Hello,

We train pilots to fly by camera for film and inspection crews, and our mixed fleet has become hard to keep in spares. We want one craft of our own: an FPV quadcopter on 7-inch propellers, 300 a year. It carries nothing but the pilot's camera.

Each propeller should give 18 N at full throttle, in bursts of up to 10 seconds. In hover it should stay up for 0.14 hours, a little over 8 minutes, on about 160 W. Ready to fly it must weigh under 1 kg and go into our transport case with the propellers on. The case is 420 x 470 x 80 mm inside.

It has to work with what we own. Our propellers are three-bladed 7 x 4.5, in both hands: 178 mm across, 5 mm bore, hub 7 mm high. Our chargers take six-cell lithium polymer packs, 22.2 V nominal, with XT60 plugs. The cameras are 19 mm wide with M2 holes in their sides, and pilots set them by hand anywhere from 15 to 25 degrees up. Our radios work at 2.4 GHz and our goggles at 5.8 GHz.

We fly in dry weather and land on flat, hard ground. The knock of a landing must not go through the battery cells. Trainees change batteries and propellers in the field, so neither job may mean opening the craft. The motors must stop when the pilot disarms, and when the radio signal is lost.

A small drone workshop will build it, with a few people at benches using hand tools and soldering irons. They will not commission moulds for this quantity.

Please send us a design with your reasons, and tell us plainly what still has to be tested.

Regards

# The design

**What 18 N on a 178 mm propeller asks**

I carry 900 g as take-off mass. Four propellers at 18 N give 72 N against 8.8 N of weight, so full throttle pulls about 8 g. That sets the loads on arms and packs.

Moving air through one 178 mm disc at 18 N takes at least 310 W. If the propeller is 60% efficient, the shaft gives 520 W. At an estimated 21,000 rpm that is 0.24 N m, the torque the motor must reach in bursts.

Hover needs at least 53 W of air power for all four discs. At one third overall efficiency that becomes the brief's 160 W. For 0.14 h the packs must give 22.4 Wh.

**Where four discs can stand**

Motors 191 mm apart fore and aft leave 13 mm between blade tips. A square layout at 191 mm would bring the discs to 6.5 mm from the centre line, over the fuselage and into a roof 63.5 mm high. I set the motors 243 mm apart across the craft instead. The discs then stop 32.5 mm from the centre line, 10.5 mm clear of a cover 44 mm wide. The turning propellers cover 369 x 421 mm.

**Two thin packs, not one thick one**

Two six-cell 650 mAh packs in parallel hold 2 x 0.65 x 22.2 = 28.9 Wh, so the hover uses 78% of them. One pack of the same plan and capacity would be 41 mm thick. Even without legs it makes the craft 113 mm high under the belly, and 98.5 mm on the roof; the case allows 80. The two packs, 20.5 mm thick, hang beside the belly under brackets at deck level. Each has a 22 mm strap and a foam pad squeezed from 7 to 5 mm.

**Arms that must be stiff**

Each arm is a 25.4 x 6 mm strip under a half-round fairing 10.5 mm high, hollow with 3 mm walls for the motor leads. From motor to fuselage side it is 104 mm long. The hollow section has a second moment of about 5,200 mm⁴, so 18 N bends it about 0.8 mm in PA12 nylon, at a modulus of 1,700 MPa. A plain 6 mm strip would bend 8.8 mm. Stress is low: 18 x 76 / (5,200 / 9.6) = 2.5 MPa where the hollow nears the root.

A strut 9 mm wide ties the front and rear motors on each side. Cross spars carry the arms' bending across the fuselage.

The belly is a closed box, 136 x 45 x 27 mm. Closed, its torsion constant is near 63,000 mm⁴ before holes; without its upper skin it would be about 350. Its underside is level with the straps under the packs and with the balance plugs.

If the craft landed on the belly, some of the knock could reach the cells through the straps. So it stands on four legs, printed with the frame, one under the middle of each arm. They reach 6 mm below belly, straps and plugs. Their feet are 156 mm apart fore and aft and 145 mm across, outside packs and plugs, so on flat ground those stay clear even when the craft lands tilted. Each leg is 6 mm thick and narrows downwards from 20 to 10 mm. The four weigh 12 g.

Halfway along, an arm is eight times as stiff as at the motor, about 180 N/mm. A landing at 1 m/s brings 0.45 J. Shared by four legs, that presses each with about 200 N and bends its arm 1.1 mm. One leg alone would take at worst 400 N and 2.2 mm, which leaves 3.8 mm for a pack to sag in its strap. But the arm's root then sees up to 400 x 52 / (5,200 / 9.6) = 38 MPa, not far below the 45 MPa or so at which printed nylon breaks.

Frame, cover and camera mount are printed in nylon powder, which needs no mould and allows closed hollows. It asks for ways out for the powder: the arms are open at the motor end, and each belly cell has 7 mm holes in its floor. The frame needs a bed of about 221 x 273 mm.

**A motor around a bought winding**

Winding needs its own machine, so I buy the wound stator, 25 mm across and 8 mm high. It is rated at 0.15 N m and peaks at 0.29 at 40 A, which covers 0.24. A 22 mm stator of the same height scales by (22/25)² to 0.22 N m and falls short. There is no gearing. At 1,300 rpm a volt the motor would run at 28,900 rpm unloaded, which leaves about 6 V at 21,000 rpm for losses and pack sag.

Base and bell are turned and milled from aluminium 7075, the flux ring from mild steel, and the shaft from stainless 420, hardened and ground. These are bar and tube jobs that suit 1,200 sets a year. Fourteen magnets sit in notches in the bell, so nobody spaces them by eye.

**Taking thrust through a 4 mm shaft**

Thrust pulls the shaft upwards. A washer screwed to its lower end lifts the lower bearing against a shoulder in the base. The bearings are 4 x 9 x 4 mm with a static rating around 220 N, against 18 N. An O-ring under the shaft's collar takes up their play. Its preload depends on small tolerances: I estimate 6 N, and 1 to 14 N over a lot, even with the faces held to ±0.02 mm.

**Current and heat**

At full thrust the motors take about 2,080 / 0.85 = 2,450 W, or 110 A at 22.2 V. Each pack then gives 55 A, against its 62 A rating and the XT60's 60 A, which is too close to rely on an estimate. As the voltage sags the current can pass both, so full thrust is for short bursts only. At the motors' 40 A limit each plug would carry 80 A. The firmware therefore holds both packs together to 2 x 60 = 120 A, enough for 18 N only above 2,450 / 120 = 20.4 V, and the thrust test must show whether the packs share that evenly and whether 18 N is still reached as they sag.

Both sockets stand on a power board on the frame, so the cover lifts off without them. The board has a switch for each pack, held off until arming; until then its diode keeps one pack from charging the other. The flight board arms only if both packs are present and within 0.3 V. Pulling both plugs opens the supply.

The speed controller lies lowest on a 30.5 mm stack, with a 1,000 µF capacitor hanging into a well in the belly. Air enters by slots under the well and leaves by the oval grille above. There is no heat sink. I estimate 25 W of loss at rated torque, and (32/20)² times that, about 65 W, at full thrust. The firmware therefore holds each channel to 40 A and cuts it back when it runs hot.

Motor leads are 18 AWG, three to an arm, and the supply leads 10 AWG. Signal sockets on the flight board all have different numbers of ways, so no two plugs can be swapped.

**Camera, aerials and cover**

The camera turns on two M2 screws between cheeks 19 mm apart. Bars stop it at 10 and 30 degrees, and wave springs keep the friction up as the nylon creeps.

The 5.8 GHz aerial stands at the tail behind a fin. The fin's crest is 72 mm above the belly's underside and the aerial's top 69, so upside down on flat ground the fin touches first. The 2.4 GHz dipole lies across the belly's rear wall.

**Building and opening it**

1. Clear the powder and melt in the inserts.
2. Build and balance each rotor, close the motors, feed their leads through the arms and screw them on from below.
3. Fit the speed controller and power board, already soldered together, then solder the motor leads from above.
4. Add flight board, radios and camera.
5. Plug in the video aerial with the cover lying beside the frame, then fix the cover with four screws from below.
6. Stick on the battery pads, then fit packs and propellers.

In the field, a propeller is one 8 mm nut, and a pack is one strap and one plug. A motor change means lifting the cover and unsoldering three leads.

**Against the brief**

- Transport case: met, 369 x 421 x 78 mm with the legs.
- Under 1 kg: to be tested. The parts add up to about 827 g by estimate, and I carry 900.
- 18 N a propeller: torque is enough on paper; thrust, and the controller's heat over 10 s, are to be tested. A shortfall would call for packs that sag less, or a heat sink.
- 0.14 h on 160 W: to be tested. The energy is there if the power estimate holds.
- Propellers, XT60 plugs, six-cell voltage, both radio bands: met. The 5 mm stud stands 14 mm high, for a 7 mm hub and a 5.8 mm nut.
- Camera, 15 to 25 degrees: met, 10 to 30. Its hold under vibration is to be tested.
- Batteries and propellers without opening: met.
- Landing: not shown yet for flat ground, and still to be tested. The knock goes through legs and arms into the frame, and the arms' bending at 1 m/s leaves the straps at least 6 - 2.2 = 3.8 mm clear. But 4 x 200 N stops the craft at about 90 g, so each 117 g pack pulls its strap with some 100 N; the sag from that must be worked out. Sideways, a leg breaks at about 45 x 120 / 33 = 160 N, which friction of 0.4 brings under 400 N, so the legs must become thicker. Drop tests must show that the packs do not sag that far, and that a landing on one leg breaks neither leg nor arm. A stone higher than those 3.8 mm can still hit a pack directly, and a lower one can if the pack sags.
- Stopping on disarm and lost signal: provided for in the firmware, to be tested.
- Dry weather: met. Motors and grilles are open, so rain is excluded.
- 300 a year, no moulds, bench work: met if the prints, turned parts and boards are ordered in. Balancing rotors takes more than hand tools: will the workshop buy a balancer, or send them out?

Two more weak spots stay open. Hover turns the rotors at about 21,000 x √(2.2/18) = 7,300 rpm, or 122 Hz, and I estimate that some arm and strut vibrations lie close above that, at 127 to 180 Hz. I therefore ask for balanced rotors and hang the flight board on silicone grommets. A climb runs through that band, so vibration must be measured in flight, and the struts stiffened if it is too strong. The packs also have no fuse; the flight board only watches their voltage and current. A short could set them alight. Such craft usually fly unfused, since a fuse that blows in the air can bring them down, so the pilots' instructions must bar any pack with a damaged sleeve, lead or plug. That does not stop a short: please decide whether each pack should have a fuse all the same.

design.py (build123d, millimetres) builds the pieces and their assembly, and ends with product, the parts list, where each made piece names the folder of its shop programs. Its other words: bodies: what moves as one, the first standing still; joins: how the copies of a body hold; joints: a tree, each at 0 in the pose drawn; holds_by: the pair that keeps a setting, or hand, or load; stops: copies that meet at the end of a range; cables: drawn only; order: each copy with the way it comes from, and how far; show: about six seconds of the product at work; in_place: wound, tied or threaded where it sits; yearly: how many are made in a year; spec: the ratings, loads, sizes and flows of such a product; drives: what moves each axis; balances: it walks, flies, swims or balances; tolerances: datums, sizes and fits that matter, by piece. Part 1 of 2:

FILE: design.py
"""Seven-inch FPV quadcopter: printed airframe, four outrunners, two strapped packs. The nose points to +x."""
import math

from build123d import *


# ---- Layout
MOTOR_X, MOTOR_Y = 95.5, 121.5
DECK_LOW, DECK_TOP, DECK_ROUND, UNDER_ROUND = 33, 39, 1.2, 2.4
ARM_SWEEP = 19
ROTORS = {  # signs of x and y, hand (1 turns anticlockwise from above), angle of one blade
    "rear right": (-1, -1, -1, 48), "front right": (1, -1, 1, 9.5), "rear left": (-1, 1, 1, -40.5), "front left": (1, 1, -1, -9)}
CORNERS = [(sx, sy) for sx, sy, _, _ in ROTORS.values()]
SIDES = (-1, 1)
GAP = 0.3  # between printed pieces
CLEAR_M3, CLEAR_M2, WASHER_T = 3.4, 2.4, 0.5
INSERT_M3, INSERT_M2, INSERT_L = 4, 3, 4  # brass inserts

# ---- Frame
DECK_HALF = 22.8
DECK_NOSE = [(73.5, 26.4), (81, 17.8), (82.5, 12)]
DECK_TAIL = [(-73.5, 27.3), (-85.5, 12.5)]
ARM_HALF, ARM_OFFSET, SEAT_R = 12.7, 0.8, 15  # the arms lie a little nearer the middle than their motors
FAIRING_HALF, FAIRING_H, FAIRING_END, FAIRING_ROOT = 11.3, 10.5, 17.3, 19.8
ARM_WALL, ARM_FLOOR, CHANNEL_END, FUNNEL = 3, 2.5, 24, (76, 94)  # the arm is hollow for the motor leads, and narrows to its root without a ledge
ARROW_AT, ARROW_L, ARROW_BOW, ARROW_W, ARROW_H = 63, 15, 4.8, 1.2, 0.7  # shows which way the propeller turns
SEAM_W, SEAM_H = 1, 0.3  # along the fairing's crest
STRUT_Y, STRUT_W = 122.7, 9
SPINE_END, SPINE_FOOT, SPINE_CREST, SPINE_H = 18.5, 6.4, 2.4, 2.4  # the ridge on each strut ends short of the motors
LEG_AT, LEG_LOW, LEG_TOP, LEG_FOOT, LEG_T = 52, 0, 20, 10, 6  # the legs take the landings; they stand outside the packs and keep straps and plugs off the ground
WING_L, WING_Y, WING_R, WEB_R = 44, 54, 8, 9
SLOT_L, SLOT_W, SLOT_YS = 31, 4, (25, 48)
TUB_X, TUB_HALF, TUB_LOW, TUB_FLOOR, BAY_X, BAY_HALF, BAY_FLOOR = 68, 22.6, 6, 2, 51, 20.2, 31  # the belly is a closed box against twisting
BULKHEAD_X, BULKHEAD_T, WELL_D = 20, 1.6, 18  # bulkheads in line with the brackets' necks; a well for the capacitor
POWDER_WAY, POWDER_XS, DRAIN_L, DRAIN_W, DRAIN_PITCH, DRAINS = 7, (-59.5, -35.5, 59.5), 12, 2, 3.6, 3  # the drains also let air up the well to the speed controller
ROOT_X, ROOT_IN, ROOT_WAY_W, ROOT_WAY_H, ROOT_WAY_AT = 70, 13, 9.5, 6.5, -3.5  # each arm's root is solid but for a way for its leads
SPAR_X, SPAR_TOP, SPAR_WALL, SPAR_CAP = 63, 50, 2.5, 4  # carries the arms' bending across the fuselage
END_BAY_HALF, TAIL_BAY_X = 10.2, -82
SHAFT_WAY, WASHER_BORE, WASHER_SINK, HEAD_BORE, HEAD_SINK = 9, 7.6, 1.5, 6.4, 1.8
LEAD_WAY, LEAD_WAY_Y, LEAD_WAY_Z = 5, 0, 43  # through the spars
COAX_WAY, COAX_WAY_AT = 4, (-78.5, 10.6)  # down from the receiver to its dipole

# ---- Cover
COVER_HALF, COVER_TOP, COVER_WALL, SHOULDER_R = 22, 63.5, 1.5, 4
COVER_NOSE = [(76, 22), (80, 17.5), (82, 12)]
COVER_TAIL = [(-77, 22), (-85, 12)]
NOSE_BREAK, NOSE_SLOPE, TAIL_BREAK, TAIL_SLOPE = 49, 14.5, -45, 13
HOOD_TOP, HOOD_HALF, HOOD_BLEND, HOOD_NOTCH = 60, 11.6, 5, 1.7
FIN_HALF, FIN_BLEND = 1.6, 7.5
FIN_CREST = [(-87, 78), (-62, 72), (-36, 63.4)]
SHELF_TOP, SHELF_END, SHELF_HALF, SHELF_WAIST, SHELF_EDGE = 53, -96, 9.5, 7.5, 2.5
OVAL_X, OVAL_L, OVAL_W, OVAL_SLOTS, OVAL_PITCH = 33.5, 62.5, 33, 22, 2.87
VENT_X, VENT_Y, VENT_L, VENT_W, VENT_SLOTS, VENT_PITCH = -58.3, 14.7, 36, 9.4, 14, 2.6
GRILLE_SLOT = 1.3
GRILLE_T = 3.5  # the oval's bars are deeper than the wall, to bear a finger
COVER_SCREWS = [(sx * 74.5, sy * 16.8) for sx, sy in CORNERS]
BOSS_D, BOSS_H, PILOT_H = 7, 7, 1.5
USB_NOTCH = (14, 13)  # in the left wall's lower edge

# ---- Motor: heights from its mounting face
BELL_D, RING_BORE, MOTOR_H, SHAFT_TOP = 31, 29, 19.5, 33.5
FOOT_D, FOOT_H, FOOT_PCD, SCALLOP_D, SCALLOP_AT = 29, 3.5, 19, 12, 14  # four M3 on a 19 mm circle
FOOT_HOLES = [(sx * FOOT_PCD / 8 ** 0.5, sy * FOOT_PCD / 8 ** 0.5) for sx, sy in CORNERS]
TUBE_D, TUBE_SHOULDER, TUBE_BORE = 10.96, 13, 7.6
BEARING_BORE, BEARING_D, BEARING_W, BEARING_RING, BEARING_ZS = 4, 9, 4, 5.6, (1, 10)  # 684 ZZ of class P5, whose width is held to 0/-0.04
BALL_D, BALL_PCD, RACE_PLAY = 1.6, 6.5, 0.02
BEARING_SEAT = BEARING_D - 0.01  # N7
STATOR_D, STATOR_BORE, STATOR_YOKE, STACK_LOW, STACK_H, TEETH, TOOTH_W, SHOE_H, COIL_H = 25, 11, 14, 6, 8, 12, 2.2, 0.9, 1.9
STACK_TOP = STACK_LOW + STACK_H
POLES, MAGNET_ARC, AIR_GAP, BOND = 14, 20, 0.25, 0.02
COMB_H, COMB_PLAY = 1.5, 0.4  # the bell's teeth space the magnets; the play is in degrees
COMB_LOW = STACK_TOP - COMB_H
RING_LOW, RING_TOP = 4.2, 16
BELL_UNDER, BELL_RIM, BELL_CROWN, BELL_INSIDE, BELL_SEAT, BELL_BORE = 16.4, 17.5, 18.8, 26.6, 13, 5.5
WINDOWS, WINDOW_IN, WINDOW_OUT, WINDOW_R, SPOKE_W = 6, 7, 13, 1.3, 2
PRESS, EDGE = 0.03, 0.3  # interference of press fits; lead-in chamfers
SPIGOT_D = RING_BORE - 2 * BOND  # the flux ring is bonded on it
STUD_D, STUD_PITCH, STUD_THREAD = 5, 0.8, 9  # M5 propeller stud
SEAT_TOP = MOTOR_H - 0.2  # the shaft's seat ends below the bell's face, so that the propeller bears on the bell
COLLAR_D, TIP_HOLE, TIP_DEEP = 8, 2, 8
JOURNAL_D = BEARING_BORE - 0.01  # g5: the inner rings slide on it
CORD, CORD_SQUEEZE = 1, 0.25  # an O-ring between the collar and the upper bearing takes up the bearings' play and undersize in width, and preloads the pair lightly
COLLAR_LOW = STACK_TOP + CORD - CORD_SQUEEZE
PRELOAD_BAND = 0.02  # plus or minus, on the faces that set the O-ring's squeeze
SHAFT_LOW, END_SCREW, END_PITCH, END_TAPPED, END_DEEP = BEARING_ZS[0], 2.5, 0.45, 5.5, 7  # the screw clamps its washer on the shaft's end, and the washer's rim takes the thrust to the lower bearing

# ---- Propeller 7 x 4.5 x 3
BLADES, HUB_D, HUB_H, HUB_BORE, ROOT_R, DRAFT = 3, 13.5, 7, 5.1, 0.6, 1
POCKET_AT, POCKET_W, POCKET_ARC, POCKET_H = 4.6, 1.5, 14, 4.8  # core the hub from below, midway between the blades
BLADE = [  # radius, trailing and leading edge in plan, their heights, thickness, camber, thickness of the trailing edge
    (4, -4, 4.2, 1.9, 5.1, 3.6, 0, 1.8), (10, -5.4, 5.6, 0.9, 5.7, 3.1, 0.3, 1.1), (18, -6.8, 7.3, -0.9, 6.2, 2.5, 0.7, 0.4),
    (28, -7.1, 8.1, -1.2, 6.1, 2.1, 0.8, 0.25), (40, -6.4, 7.9, -1, 5.4, 1.7, 0.8, 0.25), (54, -5.4, 7, -0.1, 4.2, 1.3, 0.6, 0.25),
    (68, -4.4, 5.7, 0.7, 3.3, 1, 0.5, 0.25), (79, -3.6, 4.5, 1, 2.7, 0.8, 0.3, 0.25), (85, -3, 3.5, 1, 2.4, 0.65, 0.2, 0.25)]
FOIL = [(0.015, 0.39), (0.07, 0.7), (0.18, 0.94), (0.33, 1), (0.55, 0.81), (0.8, 0.43), (1, 0)]  # share of the chord from the nose, share of the thickness
PROP_R = 89
NUT_AF, NUT_H, NUT_FLANGE = 8, 5.8, 11

# ---- Packs and straps
PACK_Y, PACK_W, PACK_H, PACK_R, PACK_FRONT, PACK_REAR, PACK_LEADS = 42.5, 31, 20.5, 2.5, 47, -41, -52
CELLS, CELL_L, CELL_R, CELL_SIDE, CELL_FRONT, SLEEVE = 6, 82, 1.6, 0.5, 44.5, 0.5
CELL_T = (PACK_H - 2 * SLEEVE) / CELLS
STRAP_W, STRAP_T, BUCKLE_WIRE, BUCKLE_W, BUCKLE_BARS = 22, 1.5, 1.6, 25.5, (35, 49)
BUCKLE_Z = DECK_TOP + STRAP_T + BUCKLE_WIRE / 2
PAD_L, PAD_W, PAD_T, PAD_R, PAD_Y = 43, 27, 7, 2, 41.5  # drawn at its free thickness: the strap squeezes it to 5
XT_W, XT_H, XT_L, XT_PITCH, XT_KEY, XT_MOUTH, XT_WALL, XT_PIN, XT_PLAY = 15.5, 8, 18.2, 7.2, 2.4, 7.5, 0.9, 3.5, 0.1  # XT60
XT_TAIL_AT, XT_TAIL_D, XT_TAIL_L = 16.35, 2.4, 3  # the socket is the right-angle XT60PW, whose tails go through a board
XT_X, XT_Y, XT_Z = -31.5, 23.5, 48.5
XT_GRIP, XT_DENT, XT_DENT_W, XT_CUP = 8, 0.4, 8, 4  # the plug's body, its finger dents and its solder cups
SHRINK_D, SHRINK_L, PACK_LEAD = 4.6, 8, 3.2  # the shrink sleeves over the cups, and the pack's 14 AWG leads
BALANCE_AT, BALANCE, BALANCE_PITCH = [(-66, -52), (-66, 36)], (7.5, 19.8, 4.1), 2.5  # JST XH, seven ways

# ---- Boards and radios
STACK_X, STACK_PITCH, STACK_HOLE, BOARD_T, BOARD_R = 20, 30.5, 4, 1.6, 3  # standard 30.5 mm stack
STACK_HOLES = [(sx * STACK_PITCH / 2, sy * STACK_PITCH / 2) for sx, sy in CORNERS]
NUT_M3_AF, NUT_M3_H, NUT_SINK, POST_D, GROMMET_D, GROMMET_H = 5.5, 2.4, 1.6, 9, 6.4, 8
GROMMET_ZS = [BAY_FLOOR + NUT_M3_H + k * GROMMET_H for k in range(3)]
ESC_Z, FLIGHT_Z = (z + (GROMMET_H - BOARD_T) / 2 for z in GROMMET_ZS[:2])
ESC_L, ESC_W, TONGUE_L, TONGUE_W = 60, 39, 6, 13
PHASE_X, PHASE_YS, SUPPLY_X, SUPPLY_Y = 27.5, (8.2, 12.5, 16.8), -32.5, 3.2  # solder pads
PHASE_HOLE, SUPPLY_HOLE, PHASE_LEAD, SUPPLY_LEAD = 1.5, 3.4, 2.3, 4.5  # for 18 AWG and thin-wall 10 AWG
POWER_REAR, POWER_FRONT, POWER_W, POWER_R, OUTLET_Y = -10, 14.5, 39, 2, 2.9  # the power board, from the sockets' centre line
POWER_SCREWS, POWER_LINK = [(11.3, -16.3), (11.3, 16.3), (-7, 0)], (11.5, -8.4)
POWER_TOP = XT_Z - XT_H / 2
POWER_Z = POWER_TOP - BOARD_T
FLIGHT_L, FLIGHT_W = 44, 38
SH_PITCH, SH_DEEP, SH_H, SH_PLUG_H = 1, 2.9, 4.3, 1.8  # JST SH, top entry
ESC_LINK = (26.5, 0)
FLIGHT_SOCKETS = {"link": (18.5, 0, 8), "camera": (12.6, -7, 3), "power": (6.8, -6.5, 6), "video": (-18.5, 4.5, 5), "receiver": (-18.5, -4.5, 4)}  # x, y, ways: no two alike, so that none is plugged wrongly
USB_Y, USB_W, USB_L, USB_H = 15.4, 8.9, 7.3, 3.2  # USB-C
CAP_D, CAP_L, CAP_PITCH, CAP_LEG, CAP_HOLE = 12.5, 20, 5, 0.6, 0.9  # hangs from the middle of the speed controller
VTX_X, VTX_W, VTX_H, VTX_PITCH, VTX_AIR = -56, 26, 5.5, 20, 1.5  # standard 20 mm square, on bosses with air under it
MMCX_D, MMCX_DEEP, MMCX_BODY, MMCX_L = 2.4, 2.5, 3.6, 7  # right-angle MMCX plug in its right side
VTX_HOLES = [(sx * VTX_PITCH / 2, sy * VTX_PITCH / 2) for sx, sy in CORNERS]
RX_X, RX_SIZE, RX_COAX_Y = -75.5, (11, 18, 3), 6
DIPOLE_AT, DIPOLE_L, DIPOLE_D, DIPOLE_CLIPS, SADDLE = (-70, 0, 23), 63, 2.4, (-9, 9), 5  # lies across the belly's rear wall

# ---- Camera and video antenna
CAMERA_X, CAMERA_Z, CAMERA_TILT, TILT_LOW, TILT_HIGH = 75, 47, 15, 10, 30
CAMERA_W, CAMERA_BACK, CAMERA_FRONT = 19, 6, 6.5  # 19 mm micro case, M2 side holes
LENS = [(13.5, 12), (10, 16.3), (15.5, 21.5)]  # diameter, reach from the pivot
GLASS_D, GLASS_T = 8, 1
KNURLS, KNURL_D, KNURL_L = 24, 0.9, 2.5  # flutes on the lens's lock ring
CHEEK_T, CHEEK_R, CHEEK_SINK, FLANGE_T, MOUNT_SCREWS = 3, 4.5, 1.5, 2, [(56, -7), (56, 7)]
WAVE_BORE, WAVE_D, WAVE_T, WAVES = 2.2, 5, 0.15, 3  # a light wave spring under each pivot screw keeps the cheek's friction when the nylon creeps
ANTENNA_FOOT, ANTENNA_LEAN, ANTENNA_L, ANTENNA_D, ANTENNA_CAP, STEM_D = (-90.5, 0, SHELF_TOP), 20, 22, 13, 7, 6.5
STEM_L, STEM_BOSS = 8, 11
STEM_WAY_X = ANTENNA_FOOT[0] - 0.5  # the lead's way runs under the whole seat, so that the antenna's plug passes; the stem stops on the ledges beside it

UP = (Align.CENTER, Align.CENTER, Align.MIN)
DOWN = (Align.CENTER, Align.CENTER, Align.MAX)


def sin(degrees):
    return math.sin(math.radians(degrees))


def cos(degrees):
    return math.cos(math.radians(degrees))


def tan(degrees):
    return math.tan(math.radians(degrees))


def outline(nose, tail):
    """Both sides of a plan that is given for the left side."""
    left = nose[::-1] + tail
    return left + [(x, -y) for x, y in left[::-1]]


def nearest(sketch, x, y):
    """The corners of a sketch that lie nearest to a point and to its three mirror images."""
    return [sketch.vertices().sort_by_distance((sx * x, sy * y, DECK_LOW))[0] for sx, sy in CORNERS]


def arm_point(sx, sy, along, across=0):
    """A point in plan, measured along an arm from its motor, and across it away from the middle."""
    across -= ARM_OFFSET
    return (sx * (MOTOR_X - along * sin(ARM_SWEEP) + across * cos(ARM_SWEEP)), sy * (MOTOR_Y - along * cos(ARM_SWEEP) - across * sin(ARM_SWEEP)))


def arm_plane(sx, sy, along):
    """Square to an arm at deck level, facing the fuselage."""
    return Plane((*arm_point(sx, sy, along), DECK_TOP), (sy * cos(ARM_SWEEP), -sx * sin(ARM_SWEEP), 0), (-sx * sin(ARM_SWEEP), -sy * cos(ARM_SWEEP), 0))


def arm_body(sx, sy, grow, start, end, below=0):
    """The half-round fairing, grown or shrunk, from start (along the arm) to end (from the centre line)."""
    with BuildPart() as body:
        with BuildSketch(arm_plane(sx, sy, start)):
            Ellipse(FAIRING_HALF + grow, FAIRING_H + grow)
            split(bisect_by=Plane.XZ, keep=Keep.BOTTOM)
            if below:
                Rectangle(2 * (FAIRING_HALF + grow), below, align=(Align.CENTER, Align.MAX))
        extrude(amount=MOTOR_Y - start)
        split(bisect_by=Plane((0, sy * end, 0), z_dir=(0, sy, 0)))
    return body.part


def arm_arrow(sx, sy):
    with BuildPart() as arrow:
        with BuildSketch(Plane.XY.offset(DECK_TOP + FAIRING_H / 2)):
            tip = ARROW_AT + ARROW_L / 2
            with BuildLine():
                bow = ThreePointArc(arm_point(sx, sy, tip - ARROW_L), arm_point(sx, sy, ARROW_AT, ARROW_BOW), arm_point(sx, sy, tip))
            SlotArc(bow, ARROW_W)
            with BuildLine():
                barb = Line(arm_point(sx, sy, tip - ARROW_W / 4, ARROW_W / 4), arm_point(sx, sy, tip + 2 * ARROW_W, -3 * ARROW_W))
            SlotArc(barb, ARROW_W)
        extrude(amount=FAIRING_H)
        add(arm_body(sx, sy, ARROW_H, FAIRING_END, FAIRING_ROOT), mode=Mode.INTERSECT)
    return arrow.part


def arm_seam(sx, sy):
    with BuildPart() as seam:
        with BuildSketch(arm_plane(sx, sy, FAIRING_END)):
            with Locations((0, FAIRING_H + SEAM_H)):
                Trapezoid(2 * SEAM_W, 2 * SEAM_H, 50, align=(Align.CENTER, Align.MAX))
        extrude(amount=MOTOR_Y - FAIRING_END)
        split(bisect_by=Plane((0, sy * FAIRING_ROOT, 0), z_dir=(0, sy, 0)))
    return seam.part


def arm_channel(sx, sy):
    """The way for a motor's leads: the hollow of the fairing, which a funnel narrows to the way through the root."""
    below, wide = DECK_TOP - DECK_LOW - ARM_FLOOR, 2 * FAIRING_HALF
    root = (-sx * sy * ROOT_WAY_AT, ROOT_WAY_W, ROOT_WAY_H)
    with BuildPart() as funnel:
        for along, (across, width, height) in ((0, (0, wide, wide)), (FUNNEL[0], (0, wide - ARM_WALL, FAIRING_H + below)), (FUNNEL[1], root), (MOTOR_Y, root)):
            with BuildSketch(arm_plane(sx, sy, along)):
                with Locations((-across, -wide)):
                    Rectangle(width, wide - below + height, align=(Align.CENTER, Align.MIN))
        loft(ruled=True)
    with BuildPart() as channel:
        add([arm_body(sx, sy, -ARM_WALL, FAIRING_END - 1, ROOT_IN), arm_body(sx, sy, -ARM_WALL, CHANNEL_END, ROOT_IN, below)])
        add(funnel.part, mode=Mode.INTERSECT)
    return channel.part


def xt60_section(grow=0):
    """The keyed outline of an XT60 connector: two corners at the minus pole are cut off."""
    with BuildSketch() as section:
        Rectangle(XT_W + 2 * grow, XT_H + 2 * grow)
        chamfer(section.vertices().group_by(Axis.X)[-1], XT_KEY + 0.6 * grow)
    return section.sketch


def wall_plane(side, x, z, y=COVER_HALF):
    """On the outside of a fuselage wall, facing out."""
    return Plane((x, side * y, z), (-side, 0, 0), (0, side, 0))


def foot_holes(sx, sy):
    return [arm_point(sx, sy, along, ARM_OFFSET + across) for along, across in FOOT_HOLES]


def deck_plan():
    with BuildSketch(Plane.XY.offset(DECK_LOW)) as deck:
        root = (MOTOR_Y - DECK_HALF) / cos(ARM_SWEEP)
        inner = arm_point(1, 1, root, -ARM_HALF)[0]
        Polygon(*outline([(inner + ARM_HALF, DECK_HALF), *DECK_NOSE], [(-inner - ARM_HALF, DECK_HALF), *DECK_TAIL]), align=None)
        Rectangle(WING_L, 2 * WING_Y)
        for sx, sy in CORNERS:
            with Locations(arm_point(sx, sy, (root + ARM_HALF) / 2)):
                Rectangle(2 * ARM_HALF, root + ARM_HALF, rotation=-sx * sy * ARM_SWEEP)
        with Locations((0, STRUT_Y), (0, -STRUT_Y)):
            Rectangle(2 * MOTOR_X, STRUT_W)
        fillet(nearest(deck, WING_L / 2, WING_Y), WING_R)
        fillet(nearest(deck, WING_L / 2, DECK_HALF) + nearest(deck, inner, DECK_HALF) + nearest(deck, MOTOR_X - ARM_HALF, STRUT_Y - STRUT_W / 2), WEB_R)
        fillet(nearest(deck, *DECK_NOSE[0]), WEB_R / 2)
        with Locations(*[(sx * MOTOR_X, sy * MOTOR_Y) for sx, sy in CORNERS]):
            Circle(SEAT_R)
        fillet(nearest(deck, MOTOR_X - SEAT_R, STRUT_Y + STRUT_W / 2) + nearest(deck, *arm_point(1, 1, 9, ARM_HALF)), WEB_R)
    return deck.sketch


def make_frame():
    floor = DECK_LOW + ARM_FLOOR
    with BuildPart() as frame:
        # Deck: fuselage, arms, motor seats, struts and battery brackets
        extrude(deck_plan(), amount=DECK_TOP - DECK_LOW)
        fillet(frame.edges().group_by(Axis.Z)[-1], DECK_ROUND)
        fillet(frame.edges().group_by(Axis.Z)[0], UNDER_ROUND)
        with BuildSketch(Plane.XY.offset(DECK_LOW)):
            with Locations(*[(0, side * y) for side in SIDES for y in SLOT_YS]):
                SlotOverall(SLOT_L, SLOT_W)
        extrude(amount=DECK_TOP - DECK_LOW, mode=Mode.SUBTRACT)
        with BuildSketch(Plane.YZ.offset(SPINE_END - MOTOR_X)):
            for side in SIDES:
                with Locations((side * STRUT_Y, DECK_TOP)):
                    Polygon((-SPINE_FOOT / 2, 0), (SPINE_FOOT / 2, 0), (SPINE_CREST / 2, SPINE_H), (-SPINE_CREST / 2, SPINE_H), align=None)
        extrude(amount=2 * (MOTOR_X - SPINE_END))
        fillet(frame.edges().filter_by(Axis.X).group_by(Axis.Z)[-1], SPINE_CREST / 2)
        # Belly box with its bulkheads and the capacitor's well; the equipment bays lie on top of it
        with BuildPart() as tub:
            with BuildSketch(Plane.XY.offset(TUB_LOW)):
                RectangleRounded(2 * TUB_X, 2 * TUB_HALF, 4)
            extrude(amount=DECK_LOW + UNDER_ROUND + 1 - TUB_LOW)
            fillet(tub.edges().group_by(Axis.Z)[0], TUB_FLOOR)
        with BuildSketch(Plane.XY.offset(BAY_FLOOR)):
            RectangleRounded(2 * BAY_X, 2 * BAY_HALF, 2)
        extrude(amount=DECK_TOP, mode=Mode.SUBTRACT)
        with BuildSketch(Plane.XY.offset(TUB_LOW + TUB_FLOOR)):
            RectangleRounded(2 * BAY_X, 2 * BAY_HALF, 2)
            with Locations((-BULKHEAD_X, 0), (BULKHEAD_X, 0)):
                Rectangle(BULKHEAD_T, 2 * BAY_HALF, mode=Mode.SUBTRACT)
            with Locations((STACK_X, 0)):
                Circle(WELL_D / 2 + BULKHEAD_T, mode=Mode.SUBTRACT)
        extrude(amount=BAY_FLOOR - TUB_LOW - 2 * TUB_FLOOR, mode=Mode.SUBTRACT)
        with Locations((STACK_X, 0, BAY_FLOOR)):
            Hole(WELL_D / 2, BAY_FLOOR - TUB_LOW - TUB_FLOOR)
        with BuildSketch(Plane.XY.offset(TUB_LOW + TUB_FLOOR)):
            with Locations(*[(sx * (BAY_X + TUB_X) / 2, 0) for sx in SIDES]):
                RectangleRounded(TUB_X - BAY_X - 2 * TUB_FLOOR, 2 * BAY_HALF, 2)
        extrude(amount=DECK_LOW - TUB_LOW - TUB_FLOOR, mode=Mode.SUBTRACT)
        with BuildSketch(Plane.XY.offset(TUB_LOW)):
            with Locations(*[(x, side * ROOT_IN) for x in POWDER_XS for side in SIDES], *[(STACK_X + x, y) for x, y in STACK_HOLES]):  # the stack's screws go in by four of these
                Circle(POWDER_WAY / 2)
            with Locations((STACK_X, 0)):
                with GridLocations(DRAIN_PITCH, 0, DRAINS, 1):
                    SlotOverall(DRAIN_L, DRAIN_W, rotation=90)
        extrude(amount=TUB_FLOOR, mode=Mode.SUBTRACT)
        with BuildSketch(Plane.XY.offset(floor)):
            Rectangle(2 * (SPAR_X - SPAR_WALL), 2 * BAY_HALF)
            with Locations((SPAR_X, 0)):
                Rectangle(MOTOR_X - SPAR_X, 2 * END_BAY_HALF, align=(Align.MIN, Align.CENTER))
            with Locations((-SPAR_X, 0)):
                Rectangle(-TAIL_BAY_X - SPAR_X, 2 * END_BAY_HALF, align=(Align.MAX, Align.CENTER))
        extrude(amount=DECK_TOP, mode=Mode.SUBTRACT)
        # Cross spars, with seats for the camera mount and the video transmitter
        for sx in SIDES:
            with Locations((sx * (SPAR_X - SPAR_WALL / 2), 0, floor)):
                Box(SPAR_WALL, 2 * BAY_HALF, SPAR_TOP - floor, align=UP)
            with Locations((sx * (SPAR_X + BAY_X) / 2, 0, SPAR_TOP)):
                Box(SPAR_X - BAY_X, 2 * BAY_HALF, SPAR_CAP, align=DOWN)
        with Locations(*[(sx * (ROOT_X + BAY_X) / 2, sy * (ROOT_IN + BAY_HALF) / 2, SPAR_TOP) for sx, sy in CORNERS]):
            Box(ROOT_X - BAY_X, BAY_HALF - ROOT_IN, SPAR_TOP - floor, align=DOWN)
        with Locations((VTX_X, 0, SPAR_TOP)):
            Box(VTX_W, VTX_W + 2 * GAP, VTX_AIR, align=DOWN, mode=Mode.SUBTRACT)
        with BuildSketch(Plane.XY.offset(SPAR_TOP - VTX_AIR)):
            with Locations(*[(VTX_X, side * VTX_PITCH / 2) for side in SIDES]):
                SlotCenterToCenter(VTX_PITCH, 2 * INSERT_M2 + 2 * GAP)
        extrude(amount=VTX_AIR - INSERT_L - 1)
        with Locations(*[(x, y, SPAR_TOP) for x, y in MOUNT_SCREWS + [(VTX_X + x, y) for x, y in VTX_HOLES]]):
            Cylinder(INSERT_M2, INSERT_L + 1, align=DOWN)
            Cylinder(INSERT_M2 / 2, INSERT_L + 1, align=DOWN, mode=Mode.SUBTRACT)
        with BuildSketch(Plane.YZ):
            with Locations((LEAD_WAY_Y, LEAD_WAY_Z)):
                SlotOverall(2 * LEAD_WAY, LEAD_WAY)
        extrude(amount=SPAR_X, both=True, mode=Mode.SUBTRACT)
        # Arm fairings, lead channels and motor seats
        add([arm_body(sx, sy, 0, FAIRING_END, FAIRING_ROOT).fuse(arm_arrow(sx, sy), arm_seam(sx, sy)) for sx, sy in CORNERS])
        add([arm_channel(sx, sy) for sx, sy in CORNERS], mode=Mode.SUBTRACT)
        with BuildSketch(Plane.XY.offset(floor)):
            Rectangle(2 * (SPAR_X - SPAR_WALL), 2 * (BAY_HALF - SPAR_WALL))
        extrude(amount=ROOT_WAY_H, mode=Mode.SUBTRACT)
        with Locations(*[(sx * MOTOR_X, sy * MOTOR_Y, DECK_TOP) for sx, sy in CORNERS]):
            Hole(SHAFT_WAY / 2, DECK_TOP - DECK_LOW)
        with Locations(*[Plane((x, y, DECK_LOW), z_dir=(0, 0, -1)) for sx, sy in CORNERS for x, y in foot_holes(sx, sy)]):
            CounterBoreHole(CLEAR_M3 / 2, WASHER_BORE / 2, WASHER_SINK, DECK_TOP - DECK_LOW)
        # Legs, broad across the arms so that they bear on the fairings' walls
        for sx, sy in CORNERS:
            low, high = LEG_LOW - DECK_TOP, DECK_LOW + 1 - DECK_TOP
            with BuildSketch(arm_plane(sx, sy, LEG_AT)):
                Polygon((-LEG_FOOT / 2, low), (LEG_FOOT / 2, low), (LEG_TOP / 2, high), (-LEG_TOP / 2, high), align=None)
            extrude(amount=LEG_T / 2, both=True)
        # Posts for the power board, and sills that close the cover's notches under its sockets
        for x, y in POWER_SCREWS:
            with BuildSketch(Plane.XY.offset(BAY_FLOOR)):
                with Locations((XT_X + x, y)):
                    Circle(INSERT_M2)
                if y:
                    with Locations((XT_X + x, math.copysign((abs(y) + BAY_HALF) / 2, y))):
                        Rectangle(2 * INSERT_M2, BAY_HALF - abs(y))
            extrude(amount=POWER_Z - BAY_FLOOR)
            with Locations((XT_X + x, y, POWER_Z)):
                Hole(INSERT_M2 / 2, INSERT_L + 1.5)
        with Locations(*[(XT_X, side * (COVER_HALF + BAY_HALF) / 2, POWER_TOP - GAP) for side in SIDES]):
            Box(XT_W, COVER_HALF - BAY_HALF, POWER_TOP - GAP - floor, align=DOWN)
        # Saddles for the dipole, and the way for its lead
        with Locations(*[(DIPOLE_AT[0] - DIPOLE_D / 4, y, DIPOLE_AT[2]) for y in DIPOLE_CLIPS]):
            Box(-DIPOLE_AT[0] - TUB_X + DIPOLE_D / 2, SADDLE, SADDLE + 1, align=(Align.MIN, Align.CENTER, Align.CENTER))
        with BuildSketch(Plane.XZ):
            with Locations((DIPOLE_AT[0] - DIPOLE_D / 2, DIPOLE_AT[2])):
                SlotCenterToCenter(DIPOLE_D, DIPOLE_D + 2 * XT_PLAY)
        extrude(amount=DIPOLE_L / 2, both=True, mode=Mode.SUBTRACT)
        with Locations((*COAX_WAY_AT, DECK_TOP)):
            Hole(COAX_WAY / 2, DECK_TOP - DECK_LOW)
        # Pockets that hold the stack's nuts, and screw holes for the cover
        with Locations(*[(STACK_X + x, y, BAY_FLOOR + NUT_SINK) for x, y in STACK_HOLES]):
            Cylinder(POST_D / 2, NUT_SINK, align=DOWN)
            Hole(CLEAR_M3 / 2, NUT_SINK + TUB_FLOOR)
        with BuildSketch(Plane.XY.offset(BAY_FLOOR)):
            with Locations(*[(STACK_X + x, y) for x, y in STACK_HOLES]):
                RegularPolygon((NUT_M3_AF + GAP) / 2, 6, major_radius=False)
        extrude(amount=NUT_SINK, mode=Mode.SUBTRACT)
        with Locations(*[(x, y, DECK_TOP) for x, y in COVER_SCREWS]):
            Cylinder(BOSS_D / 2 + GAP, PILOT_H, align=DOWN, mode=Mode.SUBTRACT)
        with Locations(*[Plane((x, y, DECK_LOW), z_dir=(0, 0, -1)) for x, y in COVER_SCREWS]):
            CounterBoreHole(CLEAR_M3 / 2, HEAD_BORE / 2, HEAD_SINK, DECK_TOP - DECK_LOW)
    return frame.part


def roof(x):
    """Height of the cover's top on the centre line, without fin and hood."""
    return COVER_TOP - max(x - NOSE_BREAK, 0) * tan(NOSE_SLOPE) - max(TAIL_BREAK - x, 0) * tan(TAIL_SLOPE)


def cover_block(inset):
    """The cover's body, or with the wall as inset the room in it."""
    with BuildPart() as block:
        with BuildSketch(Plane.YZ) as section:
            Rectangle(2 * (COVER_HALF - inset), COVER_TOP - inset, align=(Align.CENTER, Align.MIN))
            fillet(section.vertices().group_by(Axis.Y)[-1], SHOULDER_R - inset)
        extrude(amount=MOTOR_X, both=True)
        with BuildSketch(Plane.XY.offset(DECK_TOP - inset)):
            Polygon(*outline(COVER_NOSE, COVER_TAIL), align=None)
            if inset:
                offset(amount=-inset, kind=Kind.INTERSECTION)
        extrude(amount=COVER_TOP, mode=Mode.INTERSECT)
        for x, slope in ((NOSE_BREAK, NOSE_SLOPE), (TAIL_BREAK, -TAIL_SLOPE)):
            split(bisect_by=Plane((x, 0, COVER_TOP), z_dir=(sin(slope), 0, cos(slope))).offset(-inset), keep=Keep.BOTTOM)
    return block.part


def ridge(xs, half, blend):
    """A tall rib along the cover's top that flows into it on both sides."""
    with BuildPart() as rib:
        for x in xs:
            with BuildSketch(Plane.YZ.offset(x)):
                with Locations((0, roof(x) - 1)):
                    Rectangle(2 * (half + blend), 2, align=(Align.CENTER, Align.MIN))
                    Rectangle(2 * (half + blend / 2), blend + 2, align=(Align.CENTER, Align.MIN))
                    Rectangle(2 * half, 4 * blend, align=(Align.CENTER, Align.MIN))
                with Locations(*[(side * (half + blend), roof(x) + blend - 0.1) for side in SIDES]):
                    Circle(blend, mode=Mode.SUBTRACT)
                    Rectangle(2 * blend, blend, align=(Align.CENTER, Align.MIN), mode=Mode.SUBTRACT)
        loft(ruled=True)
    return rib.part


def antenna_plane():
    return Plane(ANTENNA_FOOT, (cos(ANTENNA_LEAN), 0, sin(ANTENNA_LEAN)), (-sin(ANTENNA_LEAN), 0, cos(ANTENNA_LEAN)))


def make_cover():
    nose, tail = COVER_NOSE[-1], COVER_TAIL[-1]
    with BuildPart() as hood:
        add(ridge((NOSE_BREAK + 10, nose[0]), HOOD_HALF, HOOD_BLEND))
        with BuildSketch():
            Polygon(*outline(COVER_NOSE, COVER_TAIL), align=None)
        extrude(amount=HOOD_TOP, mode=Mode.INTERSECT)
    with BuildPart() as fin:
        add(ridge((FIN_CREST[0][0], TAIL_BREAK, FIN_CREST[-1][0]), FIN_HALF, FIN_BLEND))
        with BuildSketch(Plane.XZ):
            with BuildLine():
                ThreePointArc(*FIN_CREST)
                Polyline(FIN_CREST[-1], (FIN_CREST[-1][0], SHELF_TOP), (tail[0], SHELF_TOP), (tail[0], COVER_TOP), FIN_CREST[0])
            make_face()
        extrude(amount=COVER_HALF, both=True, mode=Mode.INTERSECT)
    with BuildPart() as shelf:
        with BuildSketch(Plane.XY.offset(DECK_TOP)):
            with BuildLine():
                for side in SIDES:
                    ThreePointArc((tail[0], side * tail[1]), (ANTENNA_FOOT[0], side * SHELF_WAIST), (SHELF_END, side * SHELF_HALF))
                Line((SHELF_END, SHELF_HALF), (SHELF_END, -SHELF_HALF))
                Line(tail, (tail[0], -tail[1]))
            make_face()
        extrude(amount=SHELF_TOP - DECK_TOP)
        split(bisect_by=Plane((SHELF_END, 0, SHELF_TOP - SHELF_EDGE), z_dir=(1, 0, 1)))
        with Locations(antenna_plane().offset(-SHELF_EDGE)):
            Cylinder(STEM_BOSS / 2, STEM_L + COVER_WALL - SHELF_EDGE, align=DOWN)
    with BuildPart() as backing:
        with BuildSketch(Plane.XY.offset(SHELF_TOP)):
            with Locations((OVAL_X, 0)):
                Ellipse(OVAL_L / 2 + COVER_WALL, OVAL_W / 2 + COVER_WALL)
        extrude(amount=COVER_TOP)
        add(cover_block(GRILLE_T), mode=Mode.SUBTRACT)
    with BuildPart() as fittings:
        # The oval grille's backing and the screw bosses
        add(backing.part)
        for x, y in COVER_SCREWS:
            with BuildSketch(Plane.XY.offset(DECK_TOP)):
                with Locations((x, y)):
                    Circle(BOSS_D / 2)
                with Locations((x + math.copysign(BOSS_D / 3, x), y + math.copysign(BOSS_D / 3, y))):
                    Rectangle(BOSS_D, BOSS_D * 0.8, rotation=math.copysign(45, x * y))
            extrude(amount=BOSS_H)
        add(cover_block(COVER_WALL / 2), mode=Mode.INTERSECT)
    with BuildPart() as cover:
        add([cover_block(0), hood.part, fin.part, shelf.part])
        add(cover_block(COVER_WALL), mode=Mode.SUBTRACT)
        add(fittings.part)
        # Camera opening under the hood
        with Locations((SPAR_X, 0, DECK_TOP)):
            Box(MOTOR_X - SPAR_X, 2 * END_BAY_HALF, HOOD_TOP - COVER_WALL + 0.2 - DECK_TOP, align=(Align.MIN, Align.CENTER, Align.MIN), mode=Mode.SUBTRACT)
        with BuildSketch():
            with BuildLine():
                ThreePointArc((nose[0], -END_BAY_HALF), (nose[0] - HOOD_NOTCH, 0), (nose[0], END_BAY_HALF))
                Line((nose[0], -END_BAY_HALF), (nose[0], END_BAY_HALF))
            make_face()
        extrude(amount=COVER_TOP, mode=Mode.SUBTRACT)
        # Grilles
        with BuildSketch(Plane.XY.offset(SHELF_TOP)):
            with Locations((OVAL_X, 0)):
                Ellipse(OVAL_L / 2, OVAL_W / 2)
                with GridLocations(OVAL_PITCH, 0, OVAL_SLOTS, 1):
                    Rectangle(GRILLE_SLOT, OVAL_W + 1, mode=Mode.INTERSECT)
        extrude(amount=COVER_TOP, mode=Mode.SUBTRACT)
        with BuildSketch(Plane.XY.offset(SHELF_TOP)):
            with Locations((VENT_X, VENT_Y), (VENT_X, -VENT_Y)):
                SlotOverall(VENT_L, VENT_W)
                with GridLocations(VENT_PITCH, 0, VENT_SLOTS, 1):
                    Rectangle(GRILLE_SLOT, VENT_W + 1, mode=Mode.INTERSECT)
        extrude(amount=COVER_TOP, mode=Mode.SUBTRACT)
        # Arches over the arms, and notches for the battery sockets and the USB plug
        add([arm_body(sx, sy, SEAM_H + GAP, FAIRING_END, FAIRING_ROOT - GAP, 1) for sx, sy in CORNERS], mode=Mode.SUBTRACT)
        for side, x, wide, high in (*[(side, XT_X, XT_W + 2 * GAP, XT_Z + XT_H / 2 + GAP - DECK_TOP) for side in SIDES], (1, STACK_X, *USB_NOTCH)):
            with BuildSketch(wall_plane(side, x, DECK_TOP)):
                RectangleRounded(wide, 2 * high, 2 * GAP)
            extrude(amount=-COVER_WALL, mode=Mode.SUBTRACT)
        # Antenna seat and the way for its lead
        with Locations(antenna_plane()):
            Cylinder(STEM_D / 2 + GAP / 2, 2 * STEM_L, mode=Mode.SUBTRACT)
        with Locations((STEM_WAY_X, 0, SHELF_TOP - STEM_L + 2)):
            Box(XT_GRIP, STEM_D / 1.5, STEM_L - 1, align=(Align.MIN, Align.CENTER, Align.MAX), mode=Mode.SUBTRACT)
        # Pilots and insert holes
        with Locations(*[(x, y, DECK_TOP - PILOT_H) for x, y in COVER_SCREWS]):
            Cylinder(BOSS_D / 2, PILOT_H, align=UP)
            Cylinder(INSERT_M3 / 2, BOSS_H, align=UP, mode=Mode.SUBTRACT)
    return cover.part


def turned(*points):
    """A solid of revolution about z through (radius, height) points."""
    with BuildPart() as part:
        with BuildSketch(Plane.XZ):
            Polygon(*points, align=None)
        revolve()
    return part.part


def blade_section(row, hand):
    """The blade's aerofoil at one radius: a round nose, a cambered middle line and a thin trailing edge."""
    radius, trail, lead, low, high, thick, camber, edge = row
    nose, chord = Vector(radius, hand * lead, high), Vector(0, hand * (trail - lead), low - high)
    up = Vector(hand, 0, 0).cross(-chord).normalized()
    upper, lower = ([nose + chord * share + up * (4 * camber * share * (1 - share) + skin * (thick * full + edge * share ** 2 * (1 - full)) / 2) for share, full in FOIL] for skin in (1, -1))
    with BuildLine() as section:
        Spline(*upper[::-1], nose, *lower)
        Line(lower[-1], upper[-1])
    return Face(section.wire())


def blade_rows():
    """The blade's table with the rows that round its tip."""
    radius, trail, lead, low, high, thick, camber, edge = BLADE[-1]
    y, z = (trail + lead) / 2, (low + high) / 2
    tip = [(PROP_R - short, y + (trail - y) * left, y + (lead - y) * left, z + (low - z) * left, z + (high - z) * left, thick * left ** 0.3, camber * left, edge) for short, left in ((2, 0.86), (0.8, 0.62), (0, 0.3))]
    return BLADE + tip


def hub_pockets():
    with BuildPart() as pocket:
        for z, width in ((0, POCKET_W), (POCKET_H, POCKET_W - 2 * POCKET_H * tan(DRAFT))):
            with BuildSketch(Plane.XY.offset(z)):
                with BuildLine():
                    arc = CenterArc((0, 0), POCKET_AT, -POCKET_ARC / 2, POCKET_ARC)
                SlotArc(arc, width)
        loft()
        fillet(pocket.edges().group_by(Axis.Z)[-1], POCKET_W / 3)
    with BuildPart() as pockets:
        with PolarLocations(0, BLADES, 180 / BLADES):
            add(pocket.part)
    return pockets.part


def propeller(hand):
    with BuildPart() as blade:
        loft([blade_section(row, hand) for row in blade_rows()])
    with BuildPart() as prop:
        add(turned((HUB_BORE / 2, 0), (HUB_D / 2, 0), (HUB_D / 2 - HUB_H * tan(DRAFT), HUB_H), (HUB_BORE / 2, HUB_H)))
        with PolarLocations(0, BLADES):
            add(blade.part)
        fillet(prop.edges().filter_by(lambda edge: all(0.1 < (edge @ t).Z < HUB_H - 0.1 and abs(math.hypot(*tuple(edge @ t)[:2]) - HUB_D / 2) < 0.2 for t in (0, 0.5, 1))), ROOT_R)
        add(hub_pockets(), mode=Mode.SUBTRACT)
    return prop.part


def make_propeller_ccw():
    return propeller(1)


def make_propeller_cw():
    return propeller(-1)


def make_motor_base():
    low, high = BEARING_ZS[0] + BEARING_W, BEARING_ZS[1]
    seat, tube = BEARING_SEAT / 2, TUBE_D / 2
    with BuildPart() as base:
        with BuildSketch(Plane.XZ):
            Polygon((seat + EDGE, 0), (FOOT_D / 2, 0), (FOOT_D / 2, FOOT_H), (TUBE_SHOULDER / 2, FOOT_H), (TUBE_SHOULDER / 2, STACK_LOW), (tube, STACK_LOW),
                    (tube, STACK_TOP - EDGE), (tube - EDGE, STACK_TOP), (seat + EDGE, STACK_TOP), (seat, STACK_TOP - EDGE), (seat, high), (TUBE_BORE / 2, high),
                    (TUBE_BORE / 2, low), (seat, low), (seat, EDGE), align=None)
        revolve()
        with PolarLocations(SCALLOP_AT, 4):  # air and the leads pass between the four feet
            Cylinder(SCALLOP_D / 2, FOOT_H, align=UP, mode=Mode.SUBTRACT)
        with Locations(*FOOT_HOLES):
            Cylinder(1.5, FOOT_H, align=UP, mode=Mode.SUBTRACT)  # tapped M3
    return base.part


def bell_window():
    with BuildSketch() as window:
        Circle(WINDOW_OUT)
        Circle(WINDOW_IN, mode=Mode.SUBTRACT)
        for side in SIDES:
            split(bisect_by=Plane((0, 0, 0), z_dir=(sin(180 / WINDOWS), side * cos(180 / WINDOWS), 0)).offset(SPOKE_W / 2))
        fillet(window.vertices(), WINDOW_R)
    return window.sketch


def magnet_notch():
    """Corners of a notch in the bell's comb, as radius and angle."""
    half = (MAGNET_ARC + COMB_PLAY) / 2
    return [(WINDOW_OUT, -half), (BELL_D / 2, -half), (BELL_D / 2, half), (WINDOW_OUT, half)]


def make_bell():
    bore, spigot, rim = BELL_BORE / 2, SPIGOT_D / 2, BELL_D / 2
    with BuildPart() as bell:
        with BuildSketch(Plane.XZ):
            Polygon((bore + EDGE, BELL_UNDER), (BELL_INSIDE / 2, BELL_UNDER), (BELL_INSIDE / 2, COMB_LOW), (spigot - EDGE, COMB_LOW), (spigot, COMB_LOW + EDGE),
                    (spigot, RING_TOP), (rim, RING_TOP), (rim, BELL_RIM - 2 * EDGE), (rim - 2 * EDGE, BELL_RIM), (BELL_SEAT / 2 + 2 * EDGE, BELL_CROWN),
                    (BELL_SEAT / 2, MOTOR_H), (bore, MOTOR_H), (bore, BELL_UNDER + EDGE), align=None)
        revolve()
        with BuildSketch(Plane.XY.offset(BELL_UNDER)):
            with PolarLocations(0, WINDOWS):
                add(bell_window())
        extrude(amount=MOTOR_H, mode=Mode.SUBTRACT)
        with BuildSketch(Plane.XY.offset(COMB_LOW)):  # a notch for each magnet, whose end stops on its floor
            with PolarLocations(0, POLES):
                Polygon(*[(r * cos(angle), r * sin(angle)) for r, angle in magnet_notch()], align=None)
        extrude(amount=COMB_H, mode=Mode.SUBTRACT)
    return bell.part


def make_flux_ring():
    with BuildPart() as ring:
        with BuildSketch(Plane.XY.offset(RING_LOW)):
            Circle(BELL_D / 2)
            Circle(RING_BORE / 2, mode=Mode.SUBTRACT)
        extrude(amount=RING_TOP - RING_LOW)
        chamfer(ring.edges().group_by(Axis.Z)[-1].sort_by(SortBy.RADIUS)[0], EDGE)
    return ring.part


def make_shaft():
    journal, seat, stud = JOURNAL_D / 2, (BELL_BORE + PRESS) / 2, STUD_D / 2
    with BuildPart() as shaft:
        with BuildSketch(Plane.XZ):
            Polygon((0, SHAFT_LOW), (journal - EDGE, SHAFT_LOW), (journal, SHAFT_LOW + EDGE), (journal, COLLAR_LOW),
                    (COLLAR_D / 2, COLLAR_LOW), (COLLAR_D / 2, BELL_UNDER), (seat, BELL_UNDER), (seat, SEAT_TOP - EDGE), (stud, SEAT_TOP),
                    (stud, SHAFT_TOP - 2 * EDGE), (stud - 2 * EDGE, SHAFT_TOP), (0, SHAFT_TOP), align=None)
        revolve()
        with Locations((0, 0, SHAFT_TOP)):
            Hole(TIP_HOLE / 2, TIP_DEEP)
        with Locations((0, 0, SHAFT_LOW)):
            Cylinder(END_SCREW / 2, END_TAPPED, align=UP, mode=Mode.SUBTRACT)  # tapped M2.5
            Cylinder((END_SCREW - END_PITCH) / 2, END_DEEP, align=UP, mode=Mode.SUBTRACT)
    return shaft.part


def make_stator_core():
    with BuildPart() as core:
        with BuildSketch(Plane.XY.offset(STACK_LOW)):
            Circle(STATOR_D / 2)
            Circle(STATOR_D / 2 - SHOE_H, mode=Mode.SUBTRACT)
            with PolarLocations(STATOR_D / 2, TEETH, 180 / TEETH):
                Rectangle(4 * SHOE_H, 1.5, mode=Mode.SUBTRACT)
            with PolarLocations((STATOR_D - SHOE_H) / 2, TEETH):
                Rectangle(STATOR_D / 4, TOOTH_W, align=(Align.MAX, Align.CENTER))
            Circle(STATOR_YOKE / 2)
            Circle(STATOR_BORE / 2, mode=Mode.SUBTRACT)
        extrude(amount=STACK_H)
    return core.part


def make_stator_windings():
    with BuildPart() as coil:
        for radius in (STATOR_YOKE / 2 + 0.2, STATOR_D / 2 - SHOE_H - 0.4):
            wide = 2 * radius * tan(180 / TEETH) - 0.3
            with BuildSketch(Plane.YZ.offset(radius)):
                with Locations((0, STACK_LOW + STACK_H / 2)):
                    RectangleRounded(wide, STACK_H + 2 * COIL_H, 1.6)
        loft()
        with Locations((STATOR_D / 2, 0, STACK_LOW)):
            Box(STATOR_D, TOOTH_W, STACK_H, align=UP, mode=Mode.SUBTRACT)
    with BuildPart() as windings:
        with PolarLocations(0, TEETH):
            add(coil.part)
        with BuildSketch(Plane.XY.offset(STACK_LOW - COIL_H + 0.3)):  # the wire that crosses from coil to coil
            Circle(STATOR_YOKE / 2 + 1)
            Circle(STATOR_YOKE / 2, mode=Mode.SUBTRACT)
        extrude(amount=1)
    return windings.part


def make_magnet():
    with BuildPart() as magnet:
        with BuildSketch(Plane.XZ.rotated((0, 0, -MAGNET_ARC / 2))):
            with Locations((STATOR_D / 2 + AIR_GAP, STACK_LOW)):
                Rectangle((RING_BORE - STATOR_D) / 2 - AIR_GAP - BOND, STACK_H, align=Align.MIN)
        revolve(revolution_arc=MAGNET_ARC)
    return magnet.part


def ring(bore, outside, height):
    with BuildPart() as part:
        Cylinder(outside / 2, height, align=UP)
        Cylinder(bore / 2, height, align=UP, mode=Mode.SUBTRACT)
    return part.part


def make_bearing_outer():
    with BuildPart() as outer:
        add(ring(TUBE_BORE, BEARING_D, BEARING_W))
        with Locations((0, 0, EDGE)):
            add(ring(BEARING_RING + 0.2, TUBE_BORE, BEARING_W - 2 * EDGE))  # shields
        with Locations((0, 0, BEARING_W / 2)):
            Torus(BALL_PCD / 2, BALL_D / 2)  # the row of balls
    return outer.part


def make_bearing_inner():
    with BuildPart() as inner:
        add(ring(BEARING_BORE, BEARING_RING, BEARING_W))
        with Locations((0, 0, BEARING_W / 2)):
            Torus(BALL_PCD / 2, BALL_D / 2 + RACE_PLAY, mode=Mode.SUBTRACT)
    return inner.part


def make_o_ring():
    with BuildPart() as o_ring:
        Torus((BEARING_BORE + CORD) / 2, CORD / 2)
    return o_ring.part


def make_wave_washer():
    """At its working height."""
    rise = (WASHER_T - WAVE_T) / 2
    rims = [Edge.make_spline([(d / 2 * cos(turn), d / 2 * sin(turn), rise + rise * cos(WAVES * turn)) for turn in range(0, 360, 10)], periodic=True) for d in (WAVE_BORE, WAVE_D)]
    with BuildPart() as washer:
        extrude(Face.make_surface_from_curves(*rims), amount=WAVE_T, dir=(0, 0, 1))
    return washer.part


def make_insert(d, outside):
    with BuildPart() as insert:
        Cylinder(outside / 2, INSERT_L, align=DOWN)
        Hole(d / 2, INSERT_L)
    return insert.part


def make_screw(d, length, head_d, head_h, key, button=False):
    with BuildPart() as screw:
        Cylinder(head_d / 2, head_h, align=UP)
        fillet(screw.edges().group_by(Axis.Z)[-1], 0.8 * head_h if button else 0.1 * d)
        Cylinder(d / 2, length, align=DOWN)
        chamfer(screw.edges().group_by(Axis.Z)[0], 0.12 * d)
        with BuildSketch(Plane.XY.offset(head_h)):
            RegularPolygon(key / 2, 6, major_radius=False)
        extrude(amount=-0.6 * head_h, mode=Mode.SUBTRACT)
    return screw.part

def make_pan_screw(d, length, head_d, head_h):
    with BuildPart() as screw:
        Cylinder(head_d / 2, head_h, align=UP)
        fillet(screw.edges().group_by(Axis.Z)[-1], head_h / 2)
        Cylinder(d / 2, length, align=DOWN)
        chamfer(screw.edges().group_by(Axis.Z)[0], 0.12 * d)
        with BuildSketch(Plane.XY.offset(head_h)):
            for turn in (0, 90):
                Rectangle(d, d / 4, rotation=turn)
        extrude(amount=-0.6 * head_h, mode=Mode.SUBTRACT)
    return screw.part


def make_nut(d, flats, hexagon, height, flange=0):
    with BuildPart() as nut:
        with BuildSketch():
            RegularPolygon(flats / 2, 6, major_radius=False)
        extrude(amount=hexagon)
        Cone(flats / 2 + hexagon * tan(60), flats / 2, hexagon, align=UP, mode=Mode.INTERSECT)
        if height > hexagon:  # the crown that holds the nylon ring
            Cylinder(0.47 * flats, height, align=UP)
            fillet(nut.edges().group_by(Axis.Z)[-1], 0.07 * flats)
        if flange:
            add(turned((0, 0), (flange / 2, 0), (flange / 2, 0.8), (flats / 2 - 0.1, 1.6), (0, 1.6)))
        Hole(d / 2)
    return nut.part


def make_camera_mount():
    """Its origin is the camera's pivot."""
    back, top, low = SPAR_X + GAP - CAMERA_X, SPAR_TOP + FLANGE_T - CAMERA_Z, DECK_TOP + GAP - CAMERA_Z

    def behind(tilt, z):
        """Where the camera's back is at that height and tilt."""
        return (-(CAMERA_BACK + z * sin(tilt)) / cos(tilt), z)

    with BuildPart() as mount:
        with BuildSketch(Plane.XZ):
            Polygon((back, low), (-CHEEK_R / 2, low), (CHEEK_R * cos(35), -CHEEK_R * sin(35)), (0, CHEEK_R), (back / 2, top), (back, top), align=None)
            Circle(CHEEK_R)
        extrude(amount=CAMERA_W / 2 + CHEEK_T, both=True)
        Box(4 * CAMERA_W, CAMERA_W, 4 * CAMERA_W, mode=Mode.SUBTRACT)
        with BuildSketch(Plane.XZ):  # the two bars that stop the tilt
            Polygon((back, top - 2 * FLANGE_T), behind(TILT_HIGH, top - 2 * FLANGE_T), behind(TILT_HIGH, top), (back, top), align=None)
            Polygon((back, low), behind(TILT_LOW, low), behind(TILT_LOW, low + FLANGE_T), (back, low + FLANGE_T), align=None)
        extrude(amount=CAMERA_W / 2, both=True)
        with Locations((back, 0, top)):
            Box(SPAR_X - BAY_X, CAMERA_W + 2 * CHEEK_T, FLANGE_T, align=(Align.MAX, Align.CENTER, Align.MAX))
        fillet(mount.edges().filter_by(Axis.Z).group_by(Axis.X)[0], CHEEK_T)
        with Locations(*[(x - CAMERA_X, y, top) for x, y in MOUNT_SCREWS]):
            Hole(CLEAR_M2 / 2, FLANGE_T)
        with Locations(*[Plane((0, side * (CAMERA_W / 2 + CHEEK_T), 0), z_dir=(0, side, 0)) for side in SIDES]):
            CounterBoreHole(CLEAR_M2 / 2, WAVE_D / 2 + GAP, CHEEK_SINK, CHEEK_T)
    return mount.part


def make_camera():
    with BuildPart() as camera:
        with Locations((-CAMERA_BACK, 0, 0)):
            Box(CAMERA_BACK + CAMERA_FRONT, CAMERA_W, CAMERA_W, align=(Align.MIN, Align.CENTER, Align.CENTER))
        chamfer(camera.edges().filter_by(Axis.Y).group_by(Axis.X)[-1], 1.5)
        fillet(camera.edges().filter_by(Axis.X), 1)
        start = CAMERA_FRONT
        for d, reach in LENS:
            with BuildSketch(Plane.YZ.offset(start)):
                Circle(d / 2)
            extrude(amount=reach - start)
            start = reach
        chamfer(camera.edges().filter_by(GeomType.CIRCLE).group_by(SortBy.RADIUS)[-1], 0.7)
        with BuildSketch(Plane.YZ.offset(LENS[0][1])):
            with PolarLocations(LENS[0][0] / 2, KNURLS):
                Circle(KNURL_D / 2)
        extrude(amount=-KNURL_L, mode=Mode.SUBTRACT)
        with BuildSketch(Plane.YZ.offset(start)):
            Circle(GLASS_D / 2)
        extrude(amount=-GLASS_T, mode=Mode.SUBTRACT)
        with Locations(*[Plane((0, side * CAMERA_W / 2, 0), z_dir=(0, side, 0)) for side in SIDES]):
            Hole(1, INSERT_L)
    return camera.part


def make_lens_glass():
    with BuildPart() as glass:
        with BuildSketch(Plane.YZ.offset(LENS[-1][1] - GLASS_T)):
            Circle(GLASS_D / 2)
        extrude(amount=GLASS_T)
        fillet(glass.edges().group_by(Axis.X)[-1], GLASS_T / 2)
    return glass.part


def make_antenna():
    stem, head = STEM_D / 2, ANTENNA_D / 2
    with BuildPart() as antenna:
        with BuildSketch(Plane.XZ) as profile:
            Polygon((0, -STEM_L), (stem, -STEM_L), (stem, STEM_D / 2), (head - 0.5, ANTENNA_L - ANTENNA_D), (head - 0.5, ANTENNA_L - ANTENNA_CAP), (head, ANTENNA_L - ANTENNA_CAP),
                    (head, ANTENNA_L), (0, ANTENNA_L), align=None)
            fillet(profile.vertices().sort_by_distance((head, ANTENNA_L, 0))[0], 2.5)
        revolve()
    return antenna.part


def make_xt60_socket():
    """The half with pins; its mouth lies on z = 0, and its board on the -y side."""
    with BuildPart() as socket:
        extrude(xt60_section(), amount=-XT_L)
        extrude(xt60_section(-XT_WALL), amount=-XT_MOUTH, mode=Mode.SUBTRACT)
        with Locations(*[(side * XT_PITCH / 2, 0, -XT_MOUTH) for side in SIDES]):
            Cylinder(XT_PIN / 2, XT_MOUTH - 1, align=UP)
        with BuildSketch(Plane.XZ.offset(XT_H / 2 + XT_TAIL_L)):
            with Locations(*[(side * XT_PITCH / 2, -XT_TAIL_AT) for side in SIDES]):
                Circle(XT_TAIL_D / 2)
        extrude(amount=-XT_TAIL_L - XT_H / 2)
    return socket.part


def make_xt60_plug():
    with BuildPart() as plug:
        extrude(xt60_section(), amount=XT_GRIP)
        with Locations(*[(0, side * XT_H / 2, XT_GRIP / 2) for side in SIDES]):
            Box(XT_DENT_W, 2 * XT_DENT, XT_GRIP - 2 * XT_WALL, mode=Mode.SUBTRACT)
        extrude(xt60_section(-XT_WALL - XT_PLAY), amount=XT_PLAY - XT_MOUTH)
        with Locations(*[(side * XT_PITCH / 2, 0, 0) for side in SIDES]):
            Cylinder(XT_PIN / 2, XT_MOUTH, align=DOWN, mode=Mode.SUBTRACT)
            Cylinder(XT_PIN / 2, XT_GRIP + XT_CUP, align=UP)
    return plug.part


def make_cells():
    """Six pouch cells, stuck face to face."""
    with BuildPart() as cells:
        with BuildSketch(Plane.YZ.offset(CELL_FRONT)):
            with Locations((0, PACK_H / 2)):
                with GridLocations(0, CELL_T, 1, CELLS):
                    RectangleRounded(PACK_W - 2 * CELL_SIDE, CELL_T, CELL_R)
        extrude(amount=-CELL_L)
    return cells.part


def make_pack_sleeve():
    """The shrink sleeve, open at the front, and drawn out at one rear corner over the leads."""
    with BuildPart() as sleeve:
        with BuildSketch() as plan:
            Polygon((PACK_FRONT, -PACK_W / 2), (PACK_FRONT, PACK_W / 2), (PACK_REAR, PACK_W / 2), (PACK_REAR - 1, PACK_W / 6), (PACK_LEADS, -PACK_W / 2), align=None)
            fillet(plan.vertices(), PACK_R + 0.5)
        extrude(amount=PACK_H)
        fillet(sleeve.edges().group_by(Axis.Z)[0] + sleeve.edges().group_by(Axis.Z)[-1], PACK_R)
        with BuildSketch(Plane.YZ.offset(CELL_FRONT)):
            with Locations((0, PACK_H / 2)):
                RectangleRounded(PACK_W - 2 * CELL_SIDE, CELLS * CELL_T, CELL_R)
        extrude(amount=-CELL_L, mode=Mode.SUBTRACT)
        with BuildSketch(Plane.YZ.offset(CELL_FRONT)):
            with Locations((0, PACK_H / 2)):
                RectangleRounded(PACK_W - 3 * PACK_R, PACK_H - 3 * PACK_R, 2 * PACK_R)
        extrude(amount=PACK_FRONT, mode=Mode.SUBTRACT)
    return sleeve.part


def make_pad():
    with BuildPart() as pad:
        with BuildSketch():
            RectangleRounded(PAD_L, PAD_W, PAD_R)
        extrude(amount=PAD_T)
    return pad.part
